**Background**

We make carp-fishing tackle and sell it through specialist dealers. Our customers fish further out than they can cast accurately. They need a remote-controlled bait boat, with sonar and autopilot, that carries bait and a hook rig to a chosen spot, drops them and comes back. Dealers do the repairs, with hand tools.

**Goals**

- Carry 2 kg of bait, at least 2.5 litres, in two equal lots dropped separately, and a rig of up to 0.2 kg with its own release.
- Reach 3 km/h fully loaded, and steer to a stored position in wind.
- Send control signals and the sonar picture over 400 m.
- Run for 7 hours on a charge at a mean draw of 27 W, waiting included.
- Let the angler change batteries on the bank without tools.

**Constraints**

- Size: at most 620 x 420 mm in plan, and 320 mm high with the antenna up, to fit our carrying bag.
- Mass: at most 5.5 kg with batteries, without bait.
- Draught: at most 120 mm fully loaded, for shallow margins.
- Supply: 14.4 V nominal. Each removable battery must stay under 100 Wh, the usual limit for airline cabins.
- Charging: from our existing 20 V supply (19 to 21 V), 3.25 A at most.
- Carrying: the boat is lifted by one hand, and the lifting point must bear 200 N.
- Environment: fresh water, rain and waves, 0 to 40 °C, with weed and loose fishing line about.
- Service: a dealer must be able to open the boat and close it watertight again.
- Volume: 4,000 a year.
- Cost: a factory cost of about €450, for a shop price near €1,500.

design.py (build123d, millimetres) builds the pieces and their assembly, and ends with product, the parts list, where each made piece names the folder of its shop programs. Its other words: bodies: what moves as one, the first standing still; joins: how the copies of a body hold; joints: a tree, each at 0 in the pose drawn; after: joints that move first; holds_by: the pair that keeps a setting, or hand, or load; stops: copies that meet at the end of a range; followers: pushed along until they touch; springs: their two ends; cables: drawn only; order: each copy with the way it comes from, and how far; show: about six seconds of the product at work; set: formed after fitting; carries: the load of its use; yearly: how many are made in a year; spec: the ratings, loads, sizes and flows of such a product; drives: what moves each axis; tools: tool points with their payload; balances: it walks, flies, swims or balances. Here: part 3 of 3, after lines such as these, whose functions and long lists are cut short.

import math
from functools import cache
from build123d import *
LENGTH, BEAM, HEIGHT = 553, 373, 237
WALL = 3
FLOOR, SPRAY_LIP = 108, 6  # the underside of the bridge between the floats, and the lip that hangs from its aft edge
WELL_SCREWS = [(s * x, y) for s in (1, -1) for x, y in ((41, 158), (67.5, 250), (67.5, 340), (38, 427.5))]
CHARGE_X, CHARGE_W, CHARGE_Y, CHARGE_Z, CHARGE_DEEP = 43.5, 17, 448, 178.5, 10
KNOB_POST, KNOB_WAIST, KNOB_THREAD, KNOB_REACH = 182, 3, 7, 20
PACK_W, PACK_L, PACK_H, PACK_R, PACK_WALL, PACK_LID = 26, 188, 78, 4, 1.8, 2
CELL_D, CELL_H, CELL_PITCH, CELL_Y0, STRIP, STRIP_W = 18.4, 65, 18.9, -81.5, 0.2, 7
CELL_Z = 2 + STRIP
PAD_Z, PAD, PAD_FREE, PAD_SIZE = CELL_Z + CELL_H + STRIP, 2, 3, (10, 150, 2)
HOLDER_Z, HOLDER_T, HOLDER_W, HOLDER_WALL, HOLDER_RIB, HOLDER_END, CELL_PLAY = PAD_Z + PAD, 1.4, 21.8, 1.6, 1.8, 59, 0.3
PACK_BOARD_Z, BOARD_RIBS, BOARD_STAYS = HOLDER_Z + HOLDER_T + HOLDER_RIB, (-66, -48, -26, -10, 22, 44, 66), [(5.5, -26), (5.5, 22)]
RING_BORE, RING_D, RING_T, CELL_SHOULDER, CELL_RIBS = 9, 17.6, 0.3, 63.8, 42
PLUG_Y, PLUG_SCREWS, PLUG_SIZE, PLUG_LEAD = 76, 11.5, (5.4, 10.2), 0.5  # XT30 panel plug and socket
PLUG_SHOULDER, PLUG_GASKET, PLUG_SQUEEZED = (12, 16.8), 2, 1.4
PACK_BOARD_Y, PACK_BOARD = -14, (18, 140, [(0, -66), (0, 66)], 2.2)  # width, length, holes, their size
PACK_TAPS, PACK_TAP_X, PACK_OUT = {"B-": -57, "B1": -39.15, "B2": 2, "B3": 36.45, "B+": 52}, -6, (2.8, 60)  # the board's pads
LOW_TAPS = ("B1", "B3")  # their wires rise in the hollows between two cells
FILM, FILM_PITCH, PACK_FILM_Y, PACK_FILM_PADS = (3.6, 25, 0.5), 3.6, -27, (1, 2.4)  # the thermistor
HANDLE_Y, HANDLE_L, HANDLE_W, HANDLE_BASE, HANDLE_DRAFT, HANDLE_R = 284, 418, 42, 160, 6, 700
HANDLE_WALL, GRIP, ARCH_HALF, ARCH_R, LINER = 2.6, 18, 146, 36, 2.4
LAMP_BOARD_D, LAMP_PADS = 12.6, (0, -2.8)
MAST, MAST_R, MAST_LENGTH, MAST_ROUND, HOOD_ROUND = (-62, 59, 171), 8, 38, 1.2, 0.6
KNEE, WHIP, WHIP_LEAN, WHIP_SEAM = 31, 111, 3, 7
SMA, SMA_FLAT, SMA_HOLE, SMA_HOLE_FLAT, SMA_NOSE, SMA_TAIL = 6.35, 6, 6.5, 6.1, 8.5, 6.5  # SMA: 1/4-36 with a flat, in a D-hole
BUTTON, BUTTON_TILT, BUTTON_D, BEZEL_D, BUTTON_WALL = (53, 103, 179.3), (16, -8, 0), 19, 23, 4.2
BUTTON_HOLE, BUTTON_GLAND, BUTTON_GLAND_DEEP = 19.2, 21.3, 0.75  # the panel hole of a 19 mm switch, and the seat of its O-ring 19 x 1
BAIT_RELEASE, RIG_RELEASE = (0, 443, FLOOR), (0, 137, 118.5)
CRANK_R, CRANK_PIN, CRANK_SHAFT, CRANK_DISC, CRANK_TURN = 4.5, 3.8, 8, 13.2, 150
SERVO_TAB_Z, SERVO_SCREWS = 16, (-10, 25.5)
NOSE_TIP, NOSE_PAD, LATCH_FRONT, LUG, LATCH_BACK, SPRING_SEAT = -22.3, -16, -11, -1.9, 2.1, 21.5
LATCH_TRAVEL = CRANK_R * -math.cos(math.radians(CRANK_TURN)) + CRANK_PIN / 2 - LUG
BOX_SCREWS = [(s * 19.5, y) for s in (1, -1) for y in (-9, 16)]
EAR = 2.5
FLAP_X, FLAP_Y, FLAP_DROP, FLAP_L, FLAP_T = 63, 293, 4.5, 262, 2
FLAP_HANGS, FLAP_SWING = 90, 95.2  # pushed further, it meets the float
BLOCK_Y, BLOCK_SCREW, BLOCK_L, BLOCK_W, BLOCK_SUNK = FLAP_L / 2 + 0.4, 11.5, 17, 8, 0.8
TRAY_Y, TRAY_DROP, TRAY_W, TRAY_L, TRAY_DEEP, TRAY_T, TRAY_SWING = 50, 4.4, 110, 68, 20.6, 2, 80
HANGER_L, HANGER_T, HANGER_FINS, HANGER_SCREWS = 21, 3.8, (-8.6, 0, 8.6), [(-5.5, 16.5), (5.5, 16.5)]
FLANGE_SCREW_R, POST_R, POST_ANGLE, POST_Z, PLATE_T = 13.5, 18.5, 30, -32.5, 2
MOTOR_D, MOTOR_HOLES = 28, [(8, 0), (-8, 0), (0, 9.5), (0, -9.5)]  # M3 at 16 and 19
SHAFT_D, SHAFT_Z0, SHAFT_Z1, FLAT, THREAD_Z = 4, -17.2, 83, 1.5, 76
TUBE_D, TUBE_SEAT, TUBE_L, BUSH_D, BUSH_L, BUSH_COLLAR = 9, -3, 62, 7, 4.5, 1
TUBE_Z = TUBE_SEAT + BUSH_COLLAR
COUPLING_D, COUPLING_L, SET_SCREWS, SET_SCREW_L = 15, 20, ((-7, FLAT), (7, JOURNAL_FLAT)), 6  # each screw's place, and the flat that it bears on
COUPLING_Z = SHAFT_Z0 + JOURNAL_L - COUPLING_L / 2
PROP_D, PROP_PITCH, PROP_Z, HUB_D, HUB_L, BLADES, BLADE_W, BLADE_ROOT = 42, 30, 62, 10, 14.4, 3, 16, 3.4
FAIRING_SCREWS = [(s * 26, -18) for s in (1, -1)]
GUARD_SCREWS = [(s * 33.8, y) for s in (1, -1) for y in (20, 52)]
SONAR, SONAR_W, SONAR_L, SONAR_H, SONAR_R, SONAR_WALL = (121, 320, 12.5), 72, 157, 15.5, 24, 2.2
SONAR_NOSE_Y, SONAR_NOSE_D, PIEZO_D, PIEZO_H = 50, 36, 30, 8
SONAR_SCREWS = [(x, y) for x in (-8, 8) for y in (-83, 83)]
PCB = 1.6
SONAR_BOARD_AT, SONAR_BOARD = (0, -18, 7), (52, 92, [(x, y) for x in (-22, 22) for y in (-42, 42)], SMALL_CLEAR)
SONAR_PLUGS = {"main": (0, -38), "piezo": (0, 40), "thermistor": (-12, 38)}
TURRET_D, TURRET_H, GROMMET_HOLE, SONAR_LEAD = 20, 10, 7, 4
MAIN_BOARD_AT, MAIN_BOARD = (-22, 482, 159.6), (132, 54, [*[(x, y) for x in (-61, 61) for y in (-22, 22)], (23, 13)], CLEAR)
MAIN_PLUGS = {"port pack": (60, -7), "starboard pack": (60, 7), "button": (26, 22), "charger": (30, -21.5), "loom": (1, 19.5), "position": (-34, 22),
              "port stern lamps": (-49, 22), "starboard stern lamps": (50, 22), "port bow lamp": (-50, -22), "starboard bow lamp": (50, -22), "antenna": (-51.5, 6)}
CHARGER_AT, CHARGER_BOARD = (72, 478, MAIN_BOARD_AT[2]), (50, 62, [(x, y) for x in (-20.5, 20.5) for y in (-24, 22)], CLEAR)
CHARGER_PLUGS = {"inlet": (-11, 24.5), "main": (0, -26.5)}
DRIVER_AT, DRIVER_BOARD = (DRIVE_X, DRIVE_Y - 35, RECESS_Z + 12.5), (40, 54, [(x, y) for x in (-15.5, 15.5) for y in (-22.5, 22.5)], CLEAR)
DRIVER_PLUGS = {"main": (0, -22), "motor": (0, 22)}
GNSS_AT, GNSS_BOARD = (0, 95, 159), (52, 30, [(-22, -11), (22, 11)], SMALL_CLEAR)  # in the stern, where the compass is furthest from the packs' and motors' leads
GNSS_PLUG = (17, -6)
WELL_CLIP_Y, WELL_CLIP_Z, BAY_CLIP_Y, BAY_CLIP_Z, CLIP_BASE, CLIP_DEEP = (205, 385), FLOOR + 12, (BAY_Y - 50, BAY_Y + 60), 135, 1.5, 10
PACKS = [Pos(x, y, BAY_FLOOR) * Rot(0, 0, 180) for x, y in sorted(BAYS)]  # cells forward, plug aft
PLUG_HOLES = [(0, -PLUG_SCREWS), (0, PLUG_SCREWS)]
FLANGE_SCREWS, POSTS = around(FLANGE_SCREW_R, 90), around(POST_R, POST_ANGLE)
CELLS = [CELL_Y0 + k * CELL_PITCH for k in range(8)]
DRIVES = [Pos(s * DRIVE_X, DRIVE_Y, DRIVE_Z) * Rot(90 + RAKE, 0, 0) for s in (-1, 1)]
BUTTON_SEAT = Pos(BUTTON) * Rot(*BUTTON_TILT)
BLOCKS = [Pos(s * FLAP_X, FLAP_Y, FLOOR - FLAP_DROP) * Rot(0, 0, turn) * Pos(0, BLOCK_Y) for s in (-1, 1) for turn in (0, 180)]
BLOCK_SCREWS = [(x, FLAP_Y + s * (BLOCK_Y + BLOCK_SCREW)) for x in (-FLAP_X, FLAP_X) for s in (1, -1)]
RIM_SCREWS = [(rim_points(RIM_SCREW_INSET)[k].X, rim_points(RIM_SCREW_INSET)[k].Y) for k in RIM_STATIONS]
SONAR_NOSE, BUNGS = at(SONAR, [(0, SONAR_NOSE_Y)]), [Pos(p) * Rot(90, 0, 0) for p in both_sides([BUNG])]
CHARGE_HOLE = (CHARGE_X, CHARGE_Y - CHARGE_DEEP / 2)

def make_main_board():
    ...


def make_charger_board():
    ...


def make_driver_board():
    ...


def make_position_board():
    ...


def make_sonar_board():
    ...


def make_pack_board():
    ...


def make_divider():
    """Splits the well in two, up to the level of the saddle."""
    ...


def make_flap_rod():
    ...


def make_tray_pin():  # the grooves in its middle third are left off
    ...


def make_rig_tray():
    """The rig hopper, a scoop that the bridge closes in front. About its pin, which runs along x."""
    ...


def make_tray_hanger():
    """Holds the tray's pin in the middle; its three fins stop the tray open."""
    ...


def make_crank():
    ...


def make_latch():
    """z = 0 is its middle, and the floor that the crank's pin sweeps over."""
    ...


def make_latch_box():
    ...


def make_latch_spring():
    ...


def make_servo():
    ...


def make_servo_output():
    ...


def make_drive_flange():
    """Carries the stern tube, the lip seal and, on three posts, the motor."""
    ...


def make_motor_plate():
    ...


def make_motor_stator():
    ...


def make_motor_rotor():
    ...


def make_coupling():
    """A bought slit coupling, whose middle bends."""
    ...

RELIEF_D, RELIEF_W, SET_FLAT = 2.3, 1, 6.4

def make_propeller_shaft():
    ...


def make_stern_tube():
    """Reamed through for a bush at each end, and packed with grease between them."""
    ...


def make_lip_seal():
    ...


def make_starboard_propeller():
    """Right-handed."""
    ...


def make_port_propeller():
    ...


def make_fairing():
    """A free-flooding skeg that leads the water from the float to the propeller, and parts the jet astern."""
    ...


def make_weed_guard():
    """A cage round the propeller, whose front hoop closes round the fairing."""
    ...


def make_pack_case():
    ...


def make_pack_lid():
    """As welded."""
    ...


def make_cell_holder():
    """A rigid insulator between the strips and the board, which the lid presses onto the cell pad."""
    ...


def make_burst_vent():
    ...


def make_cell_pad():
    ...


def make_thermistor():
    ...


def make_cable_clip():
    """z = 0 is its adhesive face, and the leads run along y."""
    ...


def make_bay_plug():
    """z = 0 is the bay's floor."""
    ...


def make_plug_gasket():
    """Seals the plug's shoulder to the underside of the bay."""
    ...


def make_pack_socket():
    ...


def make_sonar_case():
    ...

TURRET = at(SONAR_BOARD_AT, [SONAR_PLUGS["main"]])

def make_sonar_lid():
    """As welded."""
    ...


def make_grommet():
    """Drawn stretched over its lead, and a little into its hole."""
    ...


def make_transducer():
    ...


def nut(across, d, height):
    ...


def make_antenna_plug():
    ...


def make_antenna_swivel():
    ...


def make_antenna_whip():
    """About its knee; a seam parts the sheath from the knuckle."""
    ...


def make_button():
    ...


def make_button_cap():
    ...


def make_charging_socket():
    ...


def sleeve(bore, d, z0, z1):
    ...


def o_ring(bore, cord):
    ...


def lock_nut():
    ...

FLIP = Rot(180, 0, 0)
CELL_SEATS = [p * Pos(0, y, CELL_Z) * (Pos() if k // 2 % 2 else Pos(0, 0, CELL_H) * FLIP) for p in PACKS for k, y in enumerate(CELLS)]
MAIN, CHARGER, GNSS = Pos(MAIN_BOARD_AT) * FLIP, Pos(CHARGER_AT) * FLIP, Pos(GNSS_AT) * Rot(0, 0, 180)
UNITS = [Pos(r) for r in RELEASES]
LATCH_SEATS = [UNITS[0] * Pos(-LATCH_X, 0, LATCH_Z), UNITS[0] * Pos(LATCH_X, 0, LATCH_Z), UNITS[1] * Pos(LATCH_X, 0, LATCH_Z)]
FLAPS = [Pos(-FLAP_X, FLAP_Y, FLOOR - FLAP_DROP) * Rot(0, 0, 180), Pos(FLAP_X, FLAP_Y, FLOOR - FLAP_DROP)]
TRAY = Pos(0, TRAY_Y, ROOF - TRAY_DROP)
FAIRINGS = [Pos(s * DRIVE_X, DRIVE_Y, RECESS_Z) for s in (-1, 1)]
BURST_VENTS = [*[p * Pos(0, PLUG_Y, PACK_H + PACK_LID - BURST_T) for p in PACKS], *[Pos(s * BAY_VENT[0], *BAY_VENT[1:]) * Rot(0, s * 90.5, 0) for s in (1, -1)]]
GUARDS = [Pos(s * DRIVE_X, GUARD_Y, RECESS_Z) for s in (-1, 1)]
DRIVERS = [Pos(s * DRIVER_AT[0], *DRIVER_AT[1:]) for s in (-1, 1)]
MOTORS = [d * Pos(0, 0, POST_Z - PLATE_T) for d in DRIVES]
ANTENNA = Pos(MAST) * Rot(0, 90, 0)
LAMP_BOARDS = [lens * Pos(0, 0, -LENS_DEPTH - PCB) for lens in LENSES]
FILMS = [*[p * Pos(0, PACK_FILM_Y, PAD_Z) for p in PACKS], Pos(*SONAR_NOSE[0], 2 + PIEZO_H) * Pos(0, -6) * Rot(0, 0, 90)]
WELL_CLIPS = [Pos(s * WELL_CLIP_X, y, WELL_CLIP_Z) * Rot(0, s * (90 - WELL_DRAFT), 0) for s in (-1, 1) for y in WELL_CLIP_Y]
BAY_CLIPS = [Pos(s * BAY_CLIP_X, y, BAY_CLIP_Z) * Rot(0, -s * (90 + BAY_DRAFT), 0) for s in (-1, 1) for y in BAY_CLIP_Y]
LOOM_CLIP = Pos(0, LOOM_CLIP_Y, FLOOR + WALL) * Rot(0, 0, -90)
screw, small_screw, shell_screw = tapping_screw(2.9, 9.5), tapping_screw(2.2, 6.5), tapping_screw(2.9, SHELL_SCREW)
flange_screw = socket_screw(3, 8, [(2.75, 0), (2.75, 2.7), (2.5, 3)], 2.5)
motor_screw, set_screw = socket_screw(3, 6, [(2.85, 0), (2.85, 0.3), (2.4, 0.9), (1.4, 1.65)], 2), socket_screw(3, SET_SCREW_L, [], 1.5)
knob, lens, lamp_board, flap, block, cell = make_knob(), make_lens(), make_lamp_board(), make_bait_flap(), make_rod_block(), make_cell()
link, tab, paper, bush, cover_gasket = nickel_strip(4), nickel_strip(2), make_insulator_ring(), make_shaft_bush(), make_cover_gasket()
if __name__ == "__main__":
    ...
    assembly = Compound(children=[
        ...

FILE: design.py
        ANTENNA * Pos(0, 0, -WALL - 0.3) * o_ring(6.4, 0.8),  # Antenna seal-1
        ANTENNA * Pos(0, 0, 0.04) * nut(8, SMA, 2.5),  # Antenna socket nut-1
        ANTENNA * make_antenna_plug(),  # Antenna plug-1
        ANTENNA * make_antenna_swivel(),  # Antenna swivel-1
        Pos(MAST) * Pos(KNEE, 0, 0) * Rot(0, -WHIP_LEAN, 0) * make_antenna_whip(),  # Antenna whip-1
        BUTTON_SEAT * make_button(),  # Power button-1
        BUTTON_SEAT * make_button_cap(),  # Button cap-1
        BUTTON_SEAT * Pos(0, 0, -BUTTON_GLAND_DEEP / 2) * o_ring(BUTTON_D, 1),  # Button seal-1
        BUTTON_SEAT * Pos(0, 0, -BUTTON_WALL - 2.5) * nut(22, BUTTON_D, 2.5),  # Button nut-1
        Pos(CHARGE_X, CHARGE_Y, CHARGE_Z) * make_charging_socket(),  # Charging socket-1
        Plane.YZ.location * make_divider(),  # Divider-1
        *[place * flap for place in FLAPS],  # Bait flap
        *[place * Rot(90, 0, 0) * make_flap_rod() for place in FLAPS],  # Flap rod
        *[place * block for place in BLOCKS],  # Rod block
        *[Pos(*s, FLOOR + BLOCK_SUNK - 3) * FLIP * screw for s in BLOCK_SCREWS],  # Block screw
        TRAY * make_rig_tray(),  # Rig tray-1
        TRAY * Rot(0, 90, 0) * make_tray_pin(),  # Tray pin-1
        TRAY * make_tray_hanger(),  # Tray hanger-1
        *[TRAY * Pos(*s, TRAY_DROP - EAR) * FLIP * screw for s in HANGER_SCREWS],  # Hanger screw
        *[unit * make_servo() for unit in UNITS],  # Servo
        *[unit * make_servo_output() for unit in UNITS],  # Servo output
        *[unit * Pos(x, 0, SERVO_TAB_Z + 2) * small_screw for unit in UNITS for x in SERVO_SCREWS],  # Servo screw
        *[unit * make_crank() for unit in UNITS],  # Crank
        *[unit * Pos(0, 0, 3.6) * o_ring(CRANK_SHAFT, 1.5) for unit in UNITS],  # Crank seal
        *[unit * make_latch_box() for unit in UNITS],  # Latch box
        *[unit * Pos(*s, -EAR) * FLIP * screw for unit in UNITS for s in BOX_SCREWS],  # Box screw
        *[seat * make_latch() for seat in LATCH_SEATS],  # Latch
        *[seat * Pos(0, LATCH_BACK) * Rot(-90, 0, 0) * make_latch_spring() for seat in LATCH_SEATS],  # Latch spring
        *[d * make_drive_flange() for d in DRIVES],  # Drive flange
        *[d * Pos(0, 0, -0.75) * o_ring(38, 2) for d in DRIVES],  # Flange seal
        *[d * Pos(s) * sleeve(3, 4, -5, 0) for d in DRIVES for s in FLANGE_SCREWS],  # Flange insert
        *[d * Pos(*s, WALL) * flange_screw for d in DRIVES for s in FLANGE_SCREWS],  # Flange screw
        *[d * Pos(0, 0, TUBE_Z) * make_stern_tube() for d in DRIVES],  # Stern tube
        *[d * end * bush for d in DRIVES for end in (Pos(0, 0, TUBE_Z + TUBE_L), Pos(0, 0, TUBE_Z) * FLIP)],  # Shaft bush
        *[d * Pos(0, 0, TUBE_SEAT - 2) * make_lip_seal() for d in DRIVES],  # Lip seal
        *[m * make_motor_plate() for m in MOTORS],  # Motor plate
        *[m * Pos(s) * FLIP * screw for m in MOTORS for s in POSTS],  # Plate screw
        *[m * make_motor_stator() for m in MOTORS],  # Motor stator
        *[m * make_motor_rotor() for m in MOTORS],  # Motor rotor
        *[m * Pos(*s, PLATE_T) * motor_screw for m in MOTORS for s in MOTOR_HOLES],  # Motor screw
        *[d * Pos(0, 0, COUPLING_Z) * make_coupling() for d in DRIVES],  # Coupling
        *[d * Pos(0, flat + SET_SCREW_L, COUPLING_Z + z) * Rot(-90, 0, 0) * set_screw for d in DRIVES for z, flat in SET_SCREWS],  # Set screw
        *[d * make_propeller_shaft() for d in DRIVES],  # Propeller shaft
        DRIVES[0] * Pos(0, 0, PROP_Z + HUB_L / 2) * make_port_propeller(),  # Port propeller-1
        DRIVES[1] * Pos(0, 0, PROP_Z + HUB_L / 2) * make_starboard_propeller(),  # Starboard propeller-1
        *[d * Pos(0, 0, PROP_Z + HUB_L) * sleeve(3.2, 7, 0, 0.5) for d in DRIVES],  # Propeller washer
        *[d * Pos(0, 0, PROP_Z + HUB_L + 0.5) * lock_nut() for d in DRIVES],  # Propeller nut
        *[f * make_fairing() for f in FAIRINGS],  # Fairing
        *[f * Pos(*s, -EAR) * FLIP * screw for f in FAIRINGS for s in FAIRING_SCREWS],  # Fairing screw
        *[g * make_weed_guard() for g in GUARDS],  # Weed guard
        *[g * Pos(*s, -EAR) * FLIP * screw for g in GUARDS for s in GUARD_SCREWS],  # Guard screw
        *[p * make_pack_case() for p in PACKS],  # Pack case
        *[p * Pos(0, 0, PACK_H) * make_pack_lid() for p in PACKS],  # Pack lid
        *[seat * cell for seat in CELL_SEATS],  # Cell
        *[seat * Pos(0, 0, CELL_SHOULDER) * paper for seat in CELL_SEATS],  # Insulator ring
        *[p * Pos(0, CELLS[k] + 1.5 * CELL_PITCH, z) * link for p in PACKS for k, z in ((0, CELL_Z - STRIP), (4, CELL_Z - STRIP), (2, PAD_Z - STRIP))],  # Cell link
        *[p * Pos(0, CELLS[k] + CELL_PITCH / 2, PAD_Z - STRIP) * tab for p in PACKS for k in (0, 6)],  # Cell tab
        *[p * Pos(0, PACK_BOARD_Y, PAD_Z - (PAD_FREE - PAD) / 2) * make_cell_pad() for p in PACKS],  # Cell pad
        *[p * Pos(0, 0, HOLDER_Z) * make_cell_holder() for p in PACKS],  # Cell holder
        *[p * Pos(0, PACK_BOARD_Y, PACK_BOARD_Z) * make_pack_board() for p in PACKS],  # Pack board
        *[place * make_burst_vent() for place in BURST_VENTS],  # Burst vent
        *[p * Pos(0, PLUG_Y) * make_pack_socket() for p in PACKS],  # Pack socket
        *[p * Pos(0, PLUG_Y + y, 9) * small_screw for p in PACKS for _, y in PLUG_HOLES],  # Socket screw
        *[p * Pos(0, PLUG_Y) * make_bay_plug() for p in PACKS],  # Bay plug
        *[p * Pos(0, PLUG_Y, -WALL - (PLUG_GASKET + PLUG_SQUEEZED) / 2) * make_plug_gasket() for p in PACKS],  # Plug gasket
        *[p * Pos(0, PLUG_Y + y, -9) * FLIP * small_screw for p in PACKS for _, y in PLUG_HOLES],  # Plug screw
        Pos(SONAR) * make_sonar_case(),  # Sonar case-1
        Pos(SONAR) * Pos(0, 0, SONAR_H) * make_sonar_lid(),  # Sonar lid-1
        Pos(SONAR) * Pos(*TURRET[0], SONAR_H + TURRET_H) * make_grommet(),  # Sonar grommet-1
        Pos(*SONAR_NOSE[0], 2) * make_transducer(),  # Transducer-1
        Pos(*SONAR_NOSE[0], SONAR[2] - 1.5) * o_ring(SONAR_NOSE_D - 0.5, 2),  # Sonar seal-1
        Pos(SONAR) * Pos(SONAR_BOARD_AT) * make_sonar_board(),  # Sonar board-1
        *[Pos(SONAR) * Pos(SONAR_BOARD_AT) * Pos(*s, PCB) * small_screw for s in SONAR_BOARD[2]],  # Sonar board screw
        *[Pos(SONAR) * Pos(*s, EAR) * screw for s in SONAR_SCREWS],  # Sonar screw
        MAIN * make_main_board(),  # Main board-1
        *[MAIN * Pos(*s, PCB) * screw for s in MAIN_BOARD[2]],  # Main board screw
        CHARGER * make_charger_board(),  # Charger board-1
        *[CHARGER * Pos(*s, PCB) * screw for s in CHARGER_BOARD[2]],  # Charger screw
        *[place * make_driver_board() for place in DRIVERS],  # Driver board
        *[place * Pos(*s, PCB) * screw for place in DRIVERS for s in DRIVER_BOARD[2]],  # Driver screw
        GNSS * make_position_board(),  # Position board-1
        *[GNSS * Pos(s) * FLIP * small_screw for s in GNSS_BOARD[2]],  # Position board screw
        *[place * make_thermistor() for place in FILMS],  # Thermistor
        *[place * make_cable_clip() for place in [*WELL_CLIPS, *BAY_CLIPS, LOOM_CLIP]],  # Cable clip
    ])


def copies(name, first, last=None):
    return [f"{name}-{n}" for n in (range(first, last + 1) if last else range(1, first + 1))]


def share(name, count, k):
    """The copies of a piece that belong to the k-th of several like units."""
    return copies(name, count * k + 1, count * (k + 1))


def made(folder, material, finish):
    return {"folder": folder, "material": material, "finish": finish}

def bought(name, material, finish, grams, **more):
    return {"bought": name, "material": material, "finish": finish, "grams": grams, **more}


def stock(name, finish="stainless steel"):
    return {"bought": name, "finish": finish}


def thread(male, d, pitch, start, end):
    return {"male": male, "d": d, "pitch": pitch, "from": list(start), "to": list(end)}


def spot(place, *local):
    return [round(v, 3) for v in (place * Pos(*local)).position]


def heading(place, *local):
    return [round(v, 5) for v in (place * Pos(*local)).position - place.position]


def put(pieces, way=None, travel=30):
    return {"put": [pieces] if isinstance(pieces, str) else pieces, **({"from": list(way), "travel": travel} if way else {})}


def lead(d, finishes, *points, pitch=None):
    """A cable with a core of each finish, side by side."""
    points, cores = [Vector(*p) for p in points], []
    legs = [(b - a).normalized() for a, b in zip(points, points[1:])]
    ways = [(a + b).normalized() for a, b in zip(legs[:1] + legs, legs + legs[-1:])]
    sides = [Vector(1, 0, 0) if i in (0, len(ways) - 1) else Vector(1, 0, 0) * (1 - abs(w.X)) + Vector(0, 0.7, 0.7) * abs(w.X) for i, w in enumerate(ways)]
    for k, finish in enumerate(finishes):
        off = (k - (len(finishes) - 1) / 2) * (pitch or d)
        through = [["boat", [round(v, 2) for v in p + side * off], [round(v, 3) for v in way]] for p, side, way in zip(points, sides, ways)]
        cores.append({"d": d, "finish": finish, "through": through})
    return cores


def clipped(clips, k, rise):
    """The points of a lead through the two clips of a side, so far above their middle."""
    return [tuple((clip * Pos(0, y, CLIP_BASE + CLIP_DEEP / 2)).position + (0, 0, rise)) for clip in clips[2 * k:2 * k + 2] for y in (-9, 9)]


def along_well(k, rise):
    """From clip to clip, round the well's screw bosses."""
    points = clipped(WELL_CLIPS, k, rise)
    return [*points[:2], *[(SIDES[k][1] * (x + 11), y, WELL_CLIP_Z + rise) for x, y in WELL_SCREWS[1:3]], *points[2:]]


def clip_steps(first, way, lift):
    return [{"put": copies("Cable clip", first + 2 * k, first + 2 * k + 1), "path": [[3 * way * s, 0, 0], [0, 0, lift]]} for k, (_, s) in enumerate(SIDES)]


def plugged(name, drop, along=0):
    """The last two points of a lead that comes up into a socket of the main board."""
    x, y = MAIN_PLUGS[name]
    return [spot(MAIN, x + along, y, PCB + z) for z in (drop, 0)]


LOOP = [(103, 470, 96), (106, 471, 68), (121, 474, 52), (137, 477, 70), (138, 480, 100), (114, 480, 123), (60, 478, 127)]


def loomed(strand, along):
    """A strand of the hull's loom, from its loop of slack in the starboard bow to its pins in the plug. The loop lets the deck stand beside the hull while it is plugged in."""
    x, y, z = plugged("loom", 18, along)[0]
    return [*[(a, b + 3 * strand, c) for a, b, c in LOOP], (x + 20, y + 7 + 2 * strand, z - 11), *plugged("loom", 18, along)]


UP, DOWN, AFT, FORE = (0, 0, 1), (0, 0, -1), (0, -1, 0), (0, 1, 0)
SHAFT_AFT, SHAFT_FORE, SHAFT_UP = (heading(DRIVES[0], *way) for way in (UP, DOWN, FORE))
SIDES = (("port", -1), ("starboard", 1))
GREY, BLACK = "#43464d plastic", "#141416 plastic"
PAIR, PHASES, SERVO_CORES, SIGNALS = ([f"{colour} rubber" for colour in colours.split()] for colours in ("red black", "red yellow blue", "brown red orange", "white yellow green blue"))
LATCH_NAMES, LAMP_NAMES = ("port latch", "starboard latch", "rig latch"), [("Stern", n) for n in (1, 2, 3, 4)] + [("Bow", 1), ("Bow", 2)]
SERVO = "mini servo 29 x 13 x 30, metal gears, 5 V, 0.4 N m, 300 degrees"
MOTOR = "brushless outrunner motor 2833, 400 rpm/V, 14.4 V 45 W, two ball bearings, 8 mm pilot"
WHIP_UNIT, SWITCH = "hinged whip antenna 2.4 GHz, SMA plug, friction knee and swivel", "sealed latching push switch 19 mm, 24 V 3 A, with a ring lamp"


def drive_steps(k):
    one = lambda name: f"{name}-{k + 1}"
    return [
        {"group": f"motor {k + 1}", "steps": [
            put([one("Motor stator"), one("Motor rotor")]), put(one("Motor plate"), SHAFT_AFT), put(share("Motor screw", 4, k), SHAFT_AFT, 15),
            put(one("Coupling"), SHAFT_AFT), put(f"Set screw-{2 * k + 1}", SHAFT_UP, 10)]},
        {"group": f"tube {k + 1}", "steps": [put(one("Stern tube")), put(f"Shaft bush-{2 * k + 1}", SHAFT_AFT, 15), put(f"Shaft bush-{2 * k + 2}", SHAFT_FORE, 15)]},
        {"group": f"drive {k + 1}", "steps": [
            put(one("Drive flange")), put(share("Flange insert", 3, k), SHAFT_AFT, 20), put(f"@tube {k + 1}", SHAFT_AFT),
            put(one("Lip seal"), SHAFT_FORE, 35), put(one("Propeller shaft"), SHAFT_AFT, 90), put(f"@motor {k + 1}", SHAFT_FORE),
            put(share("Plate screw", 3, k), SHAFT_FORE, 45), put(f"Set screw-{2 * k + 2}", SHAFT_UP, 25), put(one("Flange seal"), SHAFT_AFT, 90)]},
        {"put": [f"@drive {k + 1}"], "path": [[round((SHAFT_Z1 + 1) * v, 2) for v in SHAFT_FORE], [0, 0, 150]]},
        put(share("Flange screw", 3, k), SHAFT_AFT, 120), put(one("Fairing"), SHAFT_AFT, 110), put(share("Fairing screw", 2, k), DOWN, 70), put(f"{SIDES[k][0].title()} propeller-1", SHAFT_AFT, 100),
        put(one("Propeller washer"), SHAFT_AFT, 90), put(one("Propeller nut"), SHAFT_AFT, 90)]


def pack_steps(k):
    one = lambda name: f"{name}-{k + 1}"
    return [
        {"group": f"cells {k + 1}", "steps": [
            put(share("Cell", 8, k)), *[put([c for n, c in enumerate(share("Insulator ring", 8, k)) if n // 2 % 2 == up], way) for up, way in enumerate((DOWN, UP))],
            put(share("Cell link", 3, k)[:2], DOWN), put([f"Cell link-{3 * k + 3}", *share("Cell tab", 2, k)], UP), put(one("Thermistor"), UP)]},
        {"group": f"holder {k + 1}", "steps": [put(one("Cell holder")), put(one("Cell pad"), DOWN)]},
        {"group": f"pack {k + 1}", "steps": [
            put(one("Pack case")), put(one("Pack socket"), UP, 90), put(share("Socket screw", 2, k), UP, 90), put(f"@cells {k + 1}", UP, 90),
            put(f"@holder {k + 1}", UP), put(one("Pack board"), UP), put(one("Pack lid"), UP), put(one("Burst vent"), UP)]},
        put(f"@pack {k + 1}", UP, 100)]


def pack_leads(pack):
    """From the cells to the protection board: a tab in a polyimide sleeve from each end, and an insulated wire from each step. Then the thermistor's leads, and the pair to the socket."""
    top, leads = PACK_BOARD_Z + PCB, []
    for name, y in PACK_TAPS.items():
        y += PACK_BOARD_Y
        from_below = [(-3, y, CELL_Z), (-6.4, y, CELL_Z + 2), (-8.4, y, 10), (-9, y, 30), (-9.6, y, 52), (-9.9, y, 64)]
        low = from_below if name in LOW_TAPS else [(-3, y, PAD_Z), (-7.2, y, PAD_Z + 0.2), (-9.5, y, PAD_Z + 1.4)]
        points = [*low, (-10.3, y, top - 1), (-9.9, y, top + 1.1), (-8.2, y, top + 2.1), (PACK_TAP_X - 0.6, y, top + 1.3), (PACK_TAP_X, y, top)]
        leads += lead(*((0.4, ["#c8862a plastic"]) if name in ("B-", "B+") else (0.7, ["white plastic"])), *[spot(pack, *p) for p in points])
    for s in (-1, 1):
        x, y = PACK_FILM_PADS[0], PACK_BOARD_Y + PACK_FILM_PADS[1] + s * FILM_PITCH / 2
        points = [(1, PACK_FILM_Y + FILM[1] / 2 - 1 + s, PAD_Z + FILM[2]), (8.2, y, PAD_Z + 0.6), (9.8, y, HOLDER_Z + 0.5), (10, y, top - 1), (8.5, y, top + 2), (x + 3, y, top + 1.8), (x, y, top)]
        leads += lead(0.5, ["#c8862a plastic"], *[spot(pack, *p) for p in points])
    x, y = PACK_OUT[0], PACK_BOARD_Y + PACK_OUT[1]
    out = [(x, y, top), (x + 2.2, y + 5, top + 2), (x + 2.6, y + 12, top + 2.4), (x, y + 22, top - 3), (0, PLUG_Y, 50), (0, PLUG_Y, 13.2)]
    return leads + lead(1.8, PAIR, *[spot(pack, *p) for p in out], pitch=3.6)


def side_leads(k):
    side, s = SIDES[k]
    mirrored = lambda *points: [(s * x, y, z) for x, y, z in points]
    inner, outer, bow = (spot(LAMP_BOARDS[i], *LAMP_PADS, 0) for i in (2 * k, 2 * k + 1, 4 + k))
    feed, phases = (spot(DRIVERS[k], *DRIVER_PLUGS[name], PCB) for name in ("main", "motor"))
    pack_way = [(-102, 430, 130), (-84, 478, 130), (-40, 489, 134), (24, 489, 133)] if s < 0 else [(102, 430, 131), (88, 462, 133), (52, 474, 133)]
    drive_way = [(-76, 420, 118), (-60, 456, 117), *[spot(LOOM_CLIP, 0, y, CLIP_BASE + CLIP_DEEP / 2) for y in (-12, 12)], (60, 470, 118), (88, 472, 117)] if s < 0 else [
        (78, 420, 118), (92, 452, 114)]
    lamp_way = [(-92, 420, 139), (-76, 446, 134)] if s < 0 else [(96, 416, 140), (76, 442, 138), (42, 456, 135)]
    return [
        *lead(2.2, PAIR, spot(PACKS[k], 0, PLUG_Y, -13), *mirrored((123, 240, 78), (112, 238, 72), (101, 236, 82), (99, 235, 108), (102, 243, 127)),
              *clipped(BAY_CLIPS, k, -3.2), *pack_way, *plugged(f"{side} pack", 16)),
        *lead(2, [*PAIR, "grey rubber"], feed, *mirrored((116, 51, 92), (108, 68, 114), (88, 136, 121)), *along_well(k, -2), *drive_way, *loomed(1 - k, 10.5 * s)),
        *lead(1.7, PHASES, phases, *mirrored((116, 96, 84), (116, 114, 95), (116, 138, 76), (116, 145.5, 58)), spot(MOTORS[k], 0, MOTOR_D / 2, -3), pitch=2.5),
        *lead(1.1, PAIR, outer, *mirrored((130.5, 70, 179), (124, 79, 173), (110, 79, 173), (103, 70, 179)), inner, pitch=2.6),
        *lead(1.1, PAIR, inner, *mirrored((103, 70, 178), (99, 90, 160), (101, 150, 142)), *clipped(BAY_CLIPS, k, 3), *lamp_way, *plugged(f"{side} stern lamps", 14), pitch=2.6),
        *lead(1.1, PAIR, bow, *mirrored((116, 483, 179), (112, 478, 166), (106, 488, 146), (86, 497, 138)), *[(42, 501, 138)] * k, *plugged(f"{side} bow lamp", 11), pitch=2.6),
        *pack_leads(PACKS[k])]


product = {
    "name": "Twin-hull bait boat with sonar and autopilot",
    "yearly": 4000,
    "pieces": {
        "Hull": made("hull", "ABS", BLACK), "Deck": made("deck", "ABS", GREY),  # all ABS is a UV-stabilised grade
        # The gaskets are closed-cell silicone sponge
        **{f"{name} gasket": made(f"{name.lower()}_gasket", "foam", "black foam") for name in ("Rim", "Well", "Cover", "Plug")},
        "Starboard cover": made("starboard_cover", "ABS", GREY), "Port cover": made("port_cover", "ABS", GREY),
        "Knob": {**made("knob", "stainless steel 303", "stainless steel"), "threads": [thread(True, 4, 0.7, (0, 0, KNOB_THREAD - KNOB_REACH), (0, 0, -KNOB_REACH))]},
        "Handle": made("handle", "PA6-GF30", "#3a3c42 plastic"), "Handle liner": made("handle_liner", "PA6-GF30", BLACK),
        "Stern lens": made("lens", "PC", "#f0333a plastic"), "Bow lens": made("lens", "PC", "clear"),  # the red is a clear tint
        "Divider": made("divider", "ABS", GREY), "Bait flap": made("bait_flap", "PBT-GF30", BLACK),
        "Flap rod": made("flap_rod", "stainless steel 304", "stainless steel"),
        "Tray pin": bought("centre-grooved pin ISO 8742 3 x 40", "stainless steel 303", "stainless steel", 2.2),
        "Rod block": made("rod_block", "acetal (POM)", BLACK), "Rig tray": made("rig_tray", "ABS", "#1d1d20 plastic"), "Tray hanger": made("tray_hanger", "acetal (POM)", BLACK),
        "Crank": made("crank", "acetal (POM)", "white plastic"), "Latch": made("latch", "acetal (POM)", "white plastic"),
        "Latch box": made("latch_box", "PA6-GF30", BLACK), "Latch spring": made("latch_spring", "stainless steel 304", "stainless steel"),
        "Drive flange": made("drive_flange", "PA6-GF30", BLACK), "Motor plate": made("motor_plate", "aluminium 5052-H32", "aluminium"),
        "Stern tube": made("stern_tube", "brass C360", "brass"), "Shaft bush": made("shaft_bush", "acetal (POM)", "white plastic"),
        "Propeller shaft": {**made("propeller_shaft", "stainless steel 316", "stainless steel"), "threads": [thread(True, 3, 0.5, (0, 0, SHAFT_Z1), (0, 0, THREAD_Z + RELIEF_W))]},
        "Port propeller": made("port_propeller", "PA6-GF30", BLACK), "Starboard propeller": made("starboard_propeller", "PA6-GF30", BLACK),
        "Fairing": made("fairing", "ABS", BLACK), "Weed guard": made("weed_guard", "PA6-GF30", BLACK),
        "Pack case": made("pack_case", "PC-ABS V0", BLACK), "Pack lid": {**made("pack_lid", "PC-ABS V0", BLACK), "set": True},
        "Cell holder": made("cell_holder", "PC-ABS V0", BLACK), "Cell pad": made("cell_pad", "foam", "dark grey foam"),
        "Sonar case": made("sonar_case", "ABS", BLACK), "Sonar lid": {**made("sonar_lid", "ABS", BLACK), "set": True},
        **{name: made(name.lower().replace(" ", "_"), "FR4", "green plastic") for name in (
            "Main board", "Charger board", "Driver board", "Position board", "Sonar board", "Pack board", "Stern lamp board", "Bow lamp board")},
        "Motor stator": bought(MOTOR, "aluminium", "dark grey paint", 34, threads=[thread(False, 3, 0.5, (x, y, 0), (x, y, -5)) for x, y in MOTOR_HOLES]),
        "Motor rotor": bought(MOTOR, "steel", "chrome", 30),
        "Servo": bought(SERVO, "ABS", "#20356b plastic", 20), "Servo output": bought(SERVO, "brass", "brass", 2),
        "Coupling": bought("slit shaft coupling 15 x 20, bores 4 and 3, 0.5 N m", "aluminium", "aluminium", 8,
                           threads=[thread(False, 3, 0.5, (0, COUPLING_D / 2, z), (0, flat + 0.5, z)) for z, flat in SET_SCREWS]),
        "Lip seal": bought("shaft seal 4 x 11 x 4, NBR", "rubber NBR", "black rubber", 0.5),
        "Cell": bought("lithium-ion cell 18650, 3.6 V 3.35 Ah, in a steel can", "steel", "#3f9a6a paint", 47),
        "Insulator ring": bought("self-adhesive fish-paper ring 17.6 x 9 x 0.3", "card", "#2f6b55 paint", 0.06),
        "Cell link": bought("nickel-plated steel cell strip 0.2 x 7 x 66", "steel", "nickel", 0.7),
        "Cell tab": bought("nickel-plated steel cell strip 0.2 x 7 x 28", "steel", "nickel", 0.3),
        "Pack socket": bought("XT30 panel socket, potted, 15 A", "PA6", "#e8b820 plastic", 2.5), "Bay plug": bought("XT30 panel plug, potted, 15 A", "PA6", "#e8b820 plastic", 3),
        "Transducer": bought("piezo sonar element 30 x 8, 100, 240 and 675 kHz", "ceramic", "#d8d2c0 plastic", 42),
        "Thermistor": bought("insulated film thermistor 10k NTC, 25 x 3.6 x 0.5", "PET", "#c8862a plastic", 0.1),
        "Cable clip": bought("self-adhesive cable clip 16 x 16, for a bundle of 9", "PA6", "white plastic", 0.9),
        "Vent": bought("self-adhesive membrane vent 12 on a polyester ring", "PET", "white plastic", 0.1),
        "Burst vent": bought("self-adhesive membrane burst vent 16 on a polyester ring, opens at 0.2 bar", "PET", "white plastic", 0.1),
        "Sonar grommet": bought("push-in sealing grommet, EPDM, bore 3.5 for a 4 mm lead, hole 7, panel 2", "rubber EPDM", "black rubber", 0.4),
        "Antenna socket": bought("SMA bulkhead socket, rear mount, sealed", "brass", "gold", 4, threads=[thread(True, SMA, 0.706, (0, 0, SMA_NOSE), (0, 0, -1.5))]),
        "Antenna socket nut": bought("nut 1/4-36", "brass", "gold", 0.6, threads=[thread(False, SMA, 0.706, (0, 0, 0), (0, 0, 2.5))]),
        "Antenna plug": bought(WHIP_UNIT, "brass", "#1a1a1a paint", 3, threads=[thread(False, SMA, 0.706, (0, 0, 5.5), (0, 0, SMA_NOSE))]),
        "Antenna swivel": bought(WHIP_UNIT, "PC", BLACK, 2), "Antenna whip": bought(WHIP_UNIT, "PC", BLACK, 7),
        "Power button": bought(SWITCH, "aluminium", "#2c2e33 paint", 11, threads=[thread(True, BUTTON_D, 1, (0, 0, -14), (0, 0, 0))]),
        "Button cap": bought(SWITCH, "aluminium", "#50545c paint", 2),
        "Button nut": bought("panel nut M19 x 1", "brass", "nickel", 3, threads=[thread(False, BUTTON_D, 1, (0, 0, 0), (0, 0, 2.5))]),
        "Charging socket": bought("magnetic charging socket, two poles, sealed, 20 V 3.25 A", "PA6", "#0c0c0c plastic", 3),
        "Rim screw": stock("TAPPING 2.9x13"), "Well screw": stock("TAPPING 2.9x13"),
        "Drain screw": bought("nylon drain screw M6 x 8, flanged head 12, for an O-ring", "PA6", BLACK, 0.6, threads=[thread(True, 6, 1, (0, 0, 0), (0, 0, -8))]),
        **{f"{name} screw": stock("TAPPING 2.9x9.5") for name in ("Liner", "Block", "Hanger", "Box", "Plate", "Fairing", "Guard", "Sonar", "Main board", "Charger", "Driver")},
        **{f"{name} screw": stock("TAPPING 2.2x6.5") for name in ("Servo", "Socket", "Plug", "Sonar board", "Position board")},
        "Handle screw": stock("ISO4762 M5x10"), "Flange screw": stock("ISO4762 M3x8"), "Motor screw": stock("ISO7380 M3x6"), "Set screw": stock("ISO4026 M3x6"),  # the M3 ones with a nylon locking patch
        "Propeller washer": stock("ISO7089 M3"), "Propeller nut": stock("ISO10511 M3"),
        "Knob insert": stock("INSERT M4x6", "brass"), "Handle insert": stock("INSERT M5x8", "brass"), "Flange insert": stock("INSERT M3x5", "brass"), "Drain insert": stock("INSERT M6x8", "brass"),
        "Knob keeper": stock("ORING 3x1.5", "black rubber"), "Crank seal": stock("ORING 8x1.5", "black rubber"),
        "Flange seal": stock("ORING 38x2", "black rubber"), "Sonar seal": stock("ORING 35.5x2", "black rubber"),
        "Button seal": stock("ORING 19x1", "black rubber"), "Antenna seal": stock("ORING 6.4x0.8", "black rubber"), "Drain seal": stock("ORING 7x1", "black rubber"),
    },
    "bodies": {
        "boat": ["Hull-1"],
        **{f"{side} shaft": [f"{side.title()} propeller-1", *share("Set screw", 2, k),
                             *[f"{name}-{k + 1}" for name in ("Motor rotor", "Coupling", "Propeller shaft", "Propeller washer", "Propeller nut")]] for k, (side, _) in enumerate(SIDES)},
        "bait crank": ["Servo output-1", "Crank-1"], "rig crank": ["Servo output-2", "Crank-2"],
        **{name: [f"Latch-{k + 1}"] for k, name in enumerate(LATCH_NAMES)},
        "port flap": ["Bait flap-1"], "starboard flap": ["Bait flap-2"], "rig tray": ["Rig tray-1"],
        "antenna barrel": ["Antenna swivel-1"], "antenna whip": ["Antenna whip-1"], "button": ["Button cap-1"],
    },
    "joins": [
        *[[c, "Deck-1", "press"] for c in copies("Knob insert", 4) + copies("Handle insert", 2)],  # all inserts are knurled, and melted in
        *[[c, "Hull-1", "press"] for c in copies("Drain insert", 2)],
        *[[f"{end} lens-{n}", other, "glue"] for end, n in LAMP_NAMES for other in ("Deck-1", f"{end} lamp board-{n}")],
        ["Vent-1", "Deck-1", "glue"], ["Charging socket-1", "Deck-1", "glue"], ["Tray pin-1", "Tray hanger-1", "press"],
        *[[f"Cable clip-{n + 1}", "Deck-1" if 4 <= n < 8 else "Hull-1", "glue"] for n in range(9)],
        *[[f"Insulator ring-{n}", f"Cell-{n}", "glue"] for n in range(1, 17)],
        *[[f"Thermistor-{n}", other, "glue"] for n, other in enumerate(("Cell link-3", "Cell link-6", "Transducer-1"), 1)],
        *[[f"Burst vent-{n}", other, "glue"] for n, other in enumerate(("Pack lid-1", "Pack lid-2", "Starboard cover-1", "Port cover-1"), 1)],
        # The lids of sonar and packs are moulded with an energy director, and welded by ultrasound
        ["Sonar lid-1", "Sonar case-1", "weld"], ["Sonar grommet-1", "Sonar lid-1", "snap"], ["Transducer-1", "Sonar case-1", "glue"],
        *[[f"{a}-{n}", f"{b}-{n}", how] for n in (1, 2) for a, b, how in (
            ("Stern tube", "Drive flange", "glue"), ("Lip seal", "Drive flange", "press"), ("Pack socket", "Pack case", "glue"),
            ("Crank", "Servo output", "press"), ("Pack lid", "Pack case", "weld"), ("Cell pad", "Cell holder", "glue"))],
        *[[f"Knob keeper-{n}", f"Knob-{n}", "press"] for n in (1, 2, 3, 4)],  # rolled over the thread, and held in the waist behind it
        *[[c, f"Stern tube-{k + 1}", "press"] for k in (0, 1) for c in share("Shaft bush", 2, k)],
        *[[c, f"Drive flange-{k + 1}", "press"] for k in (0, 1) for c in share("Flange insert", 3, k)],
        # Spot welds to the cells' steel ends. The welded pack is what the user changes
        *[[f"Cell link-{3 * k + n}", f"Cell-{8 * k + first + i}", "weld"] for k in (0, 1) for n, first in ((1, 1), (2, 5), (3, 3)) for i in range(4)],
        *[[f"Cell tab-{2 * k + n}", f"Cell-{8 * k + first + i}", "weld"] for k in (0, 1) for n, first in ((1, 1), (2, 7)) for i in range(2)],
    ],
    "joints": [
        *[{"name": f"{side} propeller", "type": "hinge", "on": "boat", "moves": f"{side} shaft", "at": spot(DRIVES[k], 0, 0, 0), "axis": SHAFT_FORE} for k, (side, _) in enumerate(SIDES)],
        {"name": "bait servo", "type": "hinge", "on": "boat", "moves": "bait crank", "at": BAIT_RELEASE, "axis": UP, "range": [-CRANK_TURN, CRANK_TURN]},
        {"name": "rig servo", "type": "hinge", "on": "boat", "moves": "rig crank", "at": RIG_RELEASE, "axis": UP, "range": [0, CRANK_TURN]},
        *[{"name": name, "type": "slide", "on": "boat", "moves": name, "at": spot(seat, 0, 0, 0), "axis": FORE, "range": [0, round(LATCH_TRAVEL + 0.2, 1)]} for name, seat in zip(LATCH_NAMES, LATCH_SEATS)],
        *[{"name": f"{side} flap", "type": "hinge", "on": "boat", "moves": f"{side} flap", "at": spot(FLAPS[k], 0, 0, 0), "axis": [0, -s, 0], "range": [0, FLAP_SWING],
           "after": {"bait servo": s * CRANK_TURN}, "holds_by": [f"Latch-{k + 1}", f"Bait flap-{k + 1}"]} for k, (side, s) in enumerate(SIDES)],
        {"name": "rig hopper", "type": "hinge", "on": "boat", "moves": "rig tray", "at": spot(TRAY, 0, 0, 0), "axis": [-1, 0, 0], "range": [0, TRAY_SWING],
         "after": {"rig servo": CRANK_TURN}, "holds_by": ["Latch-3", "Rig tray-1"]},
        {"name": "antenna swivel", "type": "hinge", "on": "boat", "moves": "antenna barrel", "at": MAST, "axis": [1, 0, 0], "range": [-55, 115], "holds_by": ["Antenna plug-1", "Antenna swivel-1"]},
        {"name": "antenna knee", "type": "hinge", "on": "antenna barrel", "moves": "antenna whip", "at": spot(ANTENNA, 0, 0, KNEE), "axis": FORE, "range": [0, 90],
         "holds_by": ["Antenna swivel-1", "Antenna whip-1"]},
        {"name": "power button", "type": "slide", "on": "boat", "moves": "button", "at": BUTTON, "axis": heading(BUTTON_SEAT, *DOWN), "range": [0, 1.5], "holds_by": ["Power button-1", "Button cap-1"]},
    ],
    "stops": [
        *[{"joint": f"{side} flap", "at": FLAP_SWING, "between": [f"Bait flap-{k + 1}", "Hull-1"]} for k, (side, _) in enumerate(SIDES)],
        {"joint": "rig hopper", "at": TRAY_SWING, "between": ["Rig tray-1", "Tray hanger-1"]},
        *[{"joint": name, "at": 0, "between": [f"Latch-{k + 1}", f"Latch box-{k // 2 + 1}"]} for k, name in enumerate(LATCH_NAMES)],
    ],
    "followers": [{"joint": name, "between": [f"Latch-{k + 1}", f"Crank-{k // 2 + 1}"], "toward": -1} for k, name in enumerate(LATCH_NAMES)],
    "springs": [{"copy": f"Latch spring-{k + 1}", "from": ["boat", spot(seat, 0, SPRING_SEAT, 0)], "to": [name, spot(seat, 0, LATCH_BACK, 0)]} for k, (name, seat) in enumerate(zip(LATCH_NAMES, LATCH_SEATS))],
    # 400 rpm/V is 0.024 N m an ampere: 1.9 A rated, and 3 A at the driver's limit. 4500 rpm on a pitch of 30 gives 3 km/h with 60% of slip.
    "drives": [
        *[{"joint": f"{side} propeller", "by": [f"Motor stator-{k + 1}", f"Motor rotor-{k + 1}"], "rated": 0.045, "peak": 0.07, "speed": 27000, "brake": False} for k, (side, _) in enumerate(SIDES)],
        *[{"joint": f"{name} servo", "by": [f"Servo-{k + 1}", f"Servo output-{k + 1}"], "rated": 0.2, "peak": 0.4, "speed": 400, "brake": False} for k, name in enumerate(("bait", "rig"))],
    ],
    "tools": [*[{"on": f"Bait flap-{k + 1}", "at": spot(FLAPS[k], -FLAP_X / 2, 0, FLAP_DROP), "payload_kg": 1} for k in (0, 1)],
              {"on": "Rig tray-1", "at": spot(TRAY, 0, TRAY_L / 2, TRAY_T - TRAY_DEEP), "payload_kg": 0.2}],
    "balances": True,  # it floats: 68 deep empty, and 93 deep with bait and rig, when the flaps are still clear of the water and the bait lies 14 above it
    "carries": [{"on": ["Bait flap-1", "Bait flap-2"], "newtons": 20}],
    # Rails:
    #   PACK 12 to 16.8 V, 7 A peak: two packs of 4 x 2 cells, each through its protection board (9 A trip, 10 A fuse), XT30 plug, 7 A fuse and a transistor driven as a diode on the main board.
    #   VM 14.4 V, 7 A peak: PACK through the main board's power switch, which the stern button works; off, it cuts the drives and all else.
    #     It leaves the board through a 3 A fuse for each drive and a 0.5 A fuse for the sonar.
    #   +5V, 3 A: step-down converter on VM, for the servos (1 A each, stalled) and lamps. +3V3, 0.6 A: regulator on +5V, for processor, radio and sensors.
    #   CHARGE 19 to 21 V, held to 3 A of the socket's 3.25: to the charger board, through a 4 A fuse and a diode that keeps the contacts dead.
    #     A 16.76 V, 1.6 A charger for each pack feeds it by a six-core lead to the main board.
    # Loads:
    #   Motors: a three-phase driver board each (2 A, 3 A peak, sensorless), fed by a pair and a three-core signal lead from the main board, with three phases to the motor.
    #   Servos: three cores each to the main board. Lamps: two cores each, switched on the main board; the stern pairs are looped through.
    #   Sonar: a jacketed four-core lead through a grommet to the main board, two cores to its element (bursts of 86 V, behind 47 ohms) and two to its thermistor. Position board: six cores.
    #   Button: two cores for its switch, and two for its ring, which is lit while a pack charges. Antenna: a coaxial lead to the socket on the radio module.
    # The deck's leads are plugged in on the bench, and the hull's end in one plug. Each kind of lead has a keyed plug of its own; the plugs are left off
    "cables": [
        *side_leads(0), *side_leads(1),
        *lead(1.8, ["#b9855a plastic"], spot(ANTENNA, 0, 0, -SMA_TAIL), (-74, 60.5, 169.5), (-82, 69, 161), (-94, 110, 146), (-100, 200, 135), *clipped(BAY_CLIPS, 0, -0.8),
              (-100, 430, 133), (-84, 466, 134), *plugged("antenna", 13)),
        *lead(1, [*PAIR, *SIGNALS[:2]], spot(BUTTON_SEAT, 0, 0, -22), (57, 112, 151), (68, 119, 148), (92, 150, 138), *clipped(BAY_CLIPS, 1, 0),
              (96, 418, 135), (76, 446, 134), (22, 458, 131), *plugged("button", 16)),
        *lead(1, SERVO_CORES, spot(UNITS[0], 22.2, 0, 32), (32, 443, 138), (60, 446, 122), (88, 456, 118), *loomed(2, -4.5)),
        *lead(1, SERVO_CORES, spot(UNITS[1], 22.2, 0, 32), (34, 136, 150.5), (66, 134, 150), (80, 160, 136), *along_well(1, 2), (78, 420, 122), (93, 450, 118), *loomed(-1, -1)),
        *lead(SONAR_LEAD, ["black rubber"], *[spot(Pos(SONAR) * Pos(SONAR_BOARD_AT), *SONAR_PLUGS["main"], PCB + z) for z in (0, 14, 26)], (116, 284, 68), (98, 350, 80), (91, 410, 108),
              (95, 446, 112), *loomed(-2.5, 4.5)),
        *lead(1, PAIR, (*SONAR_NOSE[0], 2 + PIEZO_H), (121, 368, 18), (121, 358, 24.5), (121, 347, 25), spot(Pos(SONAR) * Pos(SONAR_BOARD_AT), *SONAR_PLUGS["piezo"], PCB), pitch=4.2),
        *lead(0.5, ["#c8862a plastic"] * 2, spot(FILMS[2], 0, FILM[1] / 2 - 2.5, FILM[2]), (111, 363, 18), (110, 354, 24.5), (109, 343, 25),
              spot(Pos(SONAR) * Pos(SONAR_BOARD_AT), *SONAR_PLUGS["thermistor"], PCB), pitch=FILM_PITCH),
        *lead(1.7, PAIR[::-1], (*CHARGE_HOLE, CHARGE_Z), (CHARGE_X, 442.5, 168), (44, 443, 146), (52, 447, 133), *[spot(CHARGER, *CHARGER_PLUGS["inlet"], PCB + z) for z in (17, 0)]),
        *lead(1.3, [*SIGNALS[:2], *PAIR[::-1], *PAIR], *[spot(CHARGER, *CHARGER_PLUGS["main"], PCB + z) for z in (0, 11)], (58, 504, 140), (24, 504, 139), *plugged("charger", 13)),
        *lead(1, [*PAIR, *SIGNALS], spot(GNSS, *GNSS_PLUG, 0), (-20, 104, 151), (-31, 112, 148), (-64, 122, 150), (-90, 152, 142), *clipped(BAY_CLIPS, 0, 1.2),
              (-94, 420, 135), (-72, 448, 129), *plugged("position", 16)),
    ],
    "order": [
        put("Hull-1"), *[put(copies(f"Drain {name}", 2), AFT, 110) for name in ("insert", "seal", "screw")], *drive_steps(0), *drive_steps(1),
        put(copies("Driver board", 2), UP, 100), put(copies("Driver screw", 8), UP, 100),
        put(copies("Crank seal", 2), DOWN, 130), put(copies("Crank", 2), DOWN, 130),
        put(["Servo-1", "Servo output-1"], UP, 50), put(["Servo-2", "Servo output-2"], UP, 50), put(copies("Servo screw", 4), UP, 50),
        {"group": "sonar lid", "steps": [put("Sonar lid-1"), put("Sonar grommet-1", UP, 10)]},
        {"group": "sonar", "steps": [put("Sonar case-1"), put("Transducer-1", UP), put("Thermistor-3", UP), put("Sonar board-1", UP),
                                     put(copies("Sonar board screw", 4), UP), put("@sonar lid", UP), put("Sonar seal-1", DOWN)]},
        put("@sonar", UP, 160), put(copies("Sonar screw", 4), UP, 150),
        *clip_steps(1, 1, 60), put("Cable clip-9", UP, 50), put(["Rim gasket-1", "Well gasket-1"], UP),
        *[{"group": f"{end} lamp {n}", "steps": [put(f"{end} lens-{n}"), put(f"{end} lamp board-{n}", FORE if end == "Stern" else AFT, 10)]} for end, n in LAMP_NAMES],
        {"group": "antenna socket", "steps": [put("Antenna socket-1"), put("Antenna seal-1", (1, 0, 0), 15)]},
        {"group": "deck", "steps": [
            put("Deck-1"), put(copies("Knob insert", 4) + copies("Handle insert", 2), UP), put(["Vent-1", "Charging socket-1"], UP),
            *[put(f"@{end} lamp {n}", AFT if end == "Stern" else FORE, 70) for end, n in LAMP_NAMES],
            {"put": ["@antenna socket"], "path": [[-SMA_NOSE - WALL - 0.2, 0, 0], [0, 0, -90]]}, put("Antenna socket nut-1", (1, 0, 0), 15),
            put("Button seal-1", heading(BUTTON_SEAT, *UP)), put(["Power button-1", "Button cap-1"], heading(BUTTON_SEAT, *UP)), put("Button nut-1", heading(BUTTON_SEAT, *DOWN), 60),
            put(copies("Plug gasket", 2), DOWN), put(copies("Bay plug", 2), DOWN), put(copies("Plug screw", 4), DOWN),
            put(["Position board-1", "Main board-1", "Charger board-1"], DOWN, 90),
            put(copies("Position board screw", 2) + copies("Main board screw", 5) + copies("Charger screw", 4), DOWN, 90),
            *clip_steps(5, -1, -60)]},
        put("@deck", UP, 90), put(copies("Rim screw", len(RIM_SCREWS)), DOWN, 160), put(copies("Well screw", len(WELL_SCREWS)), DOWN, 150),
        *[step for k, latches in enumerate(((1, 2), (3,))) for step in (
            {"group": f"latches {k + 1}", "steps": [put(f"Latch box-{k + 1}"), put([f"Latch-{n}" for n in latches], UP, 15), put([f"Latch spring-{n}" for n in latches], UP, 15)]},)],
        *[step for k in (0, 1) for step in (
            {"group": f"flap {k + 1}", "steps": [put(f"Bait flap-{k + 1}"), put(f"Flap rod-{k + 1}", FORE, 280), put(f"Rod block-{2 * k + 1}", FORE), put(f"Rod block-{2 * k + 2}", AFT)]},
            put(f"@flap {k + 1}", DOWN, 120))],
        put(copies("Block screw", 4), DOWN, 120),
        {"group": "tray", "steps": [put("Rig tray-1"), put("Tray hanger-1", UP), put("Tray pin-1", (1, 0, 0), 80)]},
        put("@tray", DOWN, 150), put(copies("Hanger screw", 2), DOWN, 150),
        put("@latches 1", DOWN, 120), put("@latches 2", DOWN, 130), put(copies("Box screw", 8), DOWN, 130),
        put(copies("Weed guard", 2), DOWN, 70), put(copies("Guard screw", 8), DOWN, 80),
        put("Divider-1", UP, 110),
        {"group": "handle", "steps": [put("Handle-1"), put("Handle liner-1", DOWN, 70), put(copies("Liner screw", 2), UP)]},
        put("@handle", UP, 60), put(copies("Handle screw", 2), UP, 60),
        *pack_steps(0), *pack_steps(1), put(copies("Cover gasket", 2), UP, 40),
        *[step for k, side in enumerate(("Starboard", "Port")) for step in (
            {"group": f"{side} cover", "steps": [put(f"{side} cover-1"), {"put": [f"Burst vent-{k + 3}"], "path": [[2 - 4 * k, 0, -1], [0, 0, -30]]},
                                                 put(share("Knob", 2, k), UP), put(share("Knob keeper", 2, k), DOWN)]}, put(f"@{side} cover", UP, 50))],
        put(["Antenna plug-1", "Antenna swivel-1", "Antenna whip-1"], (1, 0, 0), 8),
    ],
    "show": [
        {"move": {"port propeller": -1080, "starboard propeller": 1080}, "seconds": 1.6, "steady": True}, {"light": True, "seconds": 0.3},
        {"move": {"rig servo": CRANK_TURN, "bait servo": -CRANK_TURN}, "seconds": 0.6}, {"move": {"rig hopper": TRAY_SWING, "port flap": FLAP_HANGS}, "seconds": 0.6},
        {"move": {"bait servo": CRANK_TURN}, "seconds": 0.9}, {"move": {"starboard flap": FLAP_HANGS}, "seconds": 0.6},
        {"move": {"bait servo": 0, "rig servo": 0, "port propeller": -2160, "starboard propeller": 0}, "seconds": 1.4, "steady": True},
    ],
    "spec": {
        "size": [BEAM, LENGTH, None], "grams": 4800, "volts": 14.4, "watts": 27, "run_hours": 7,
        "loads": [{"on": "Handle-1", "newtons": 200, "way": UP, "at": [0, HANDLE_Y, HEIGHT - GRIP / 2]}],
        "work": [{"drive": "rig servo", "by": "motor", "out": "rig latch", "travel": 7, "newtons": 5, "rated": 200}],
    },
}
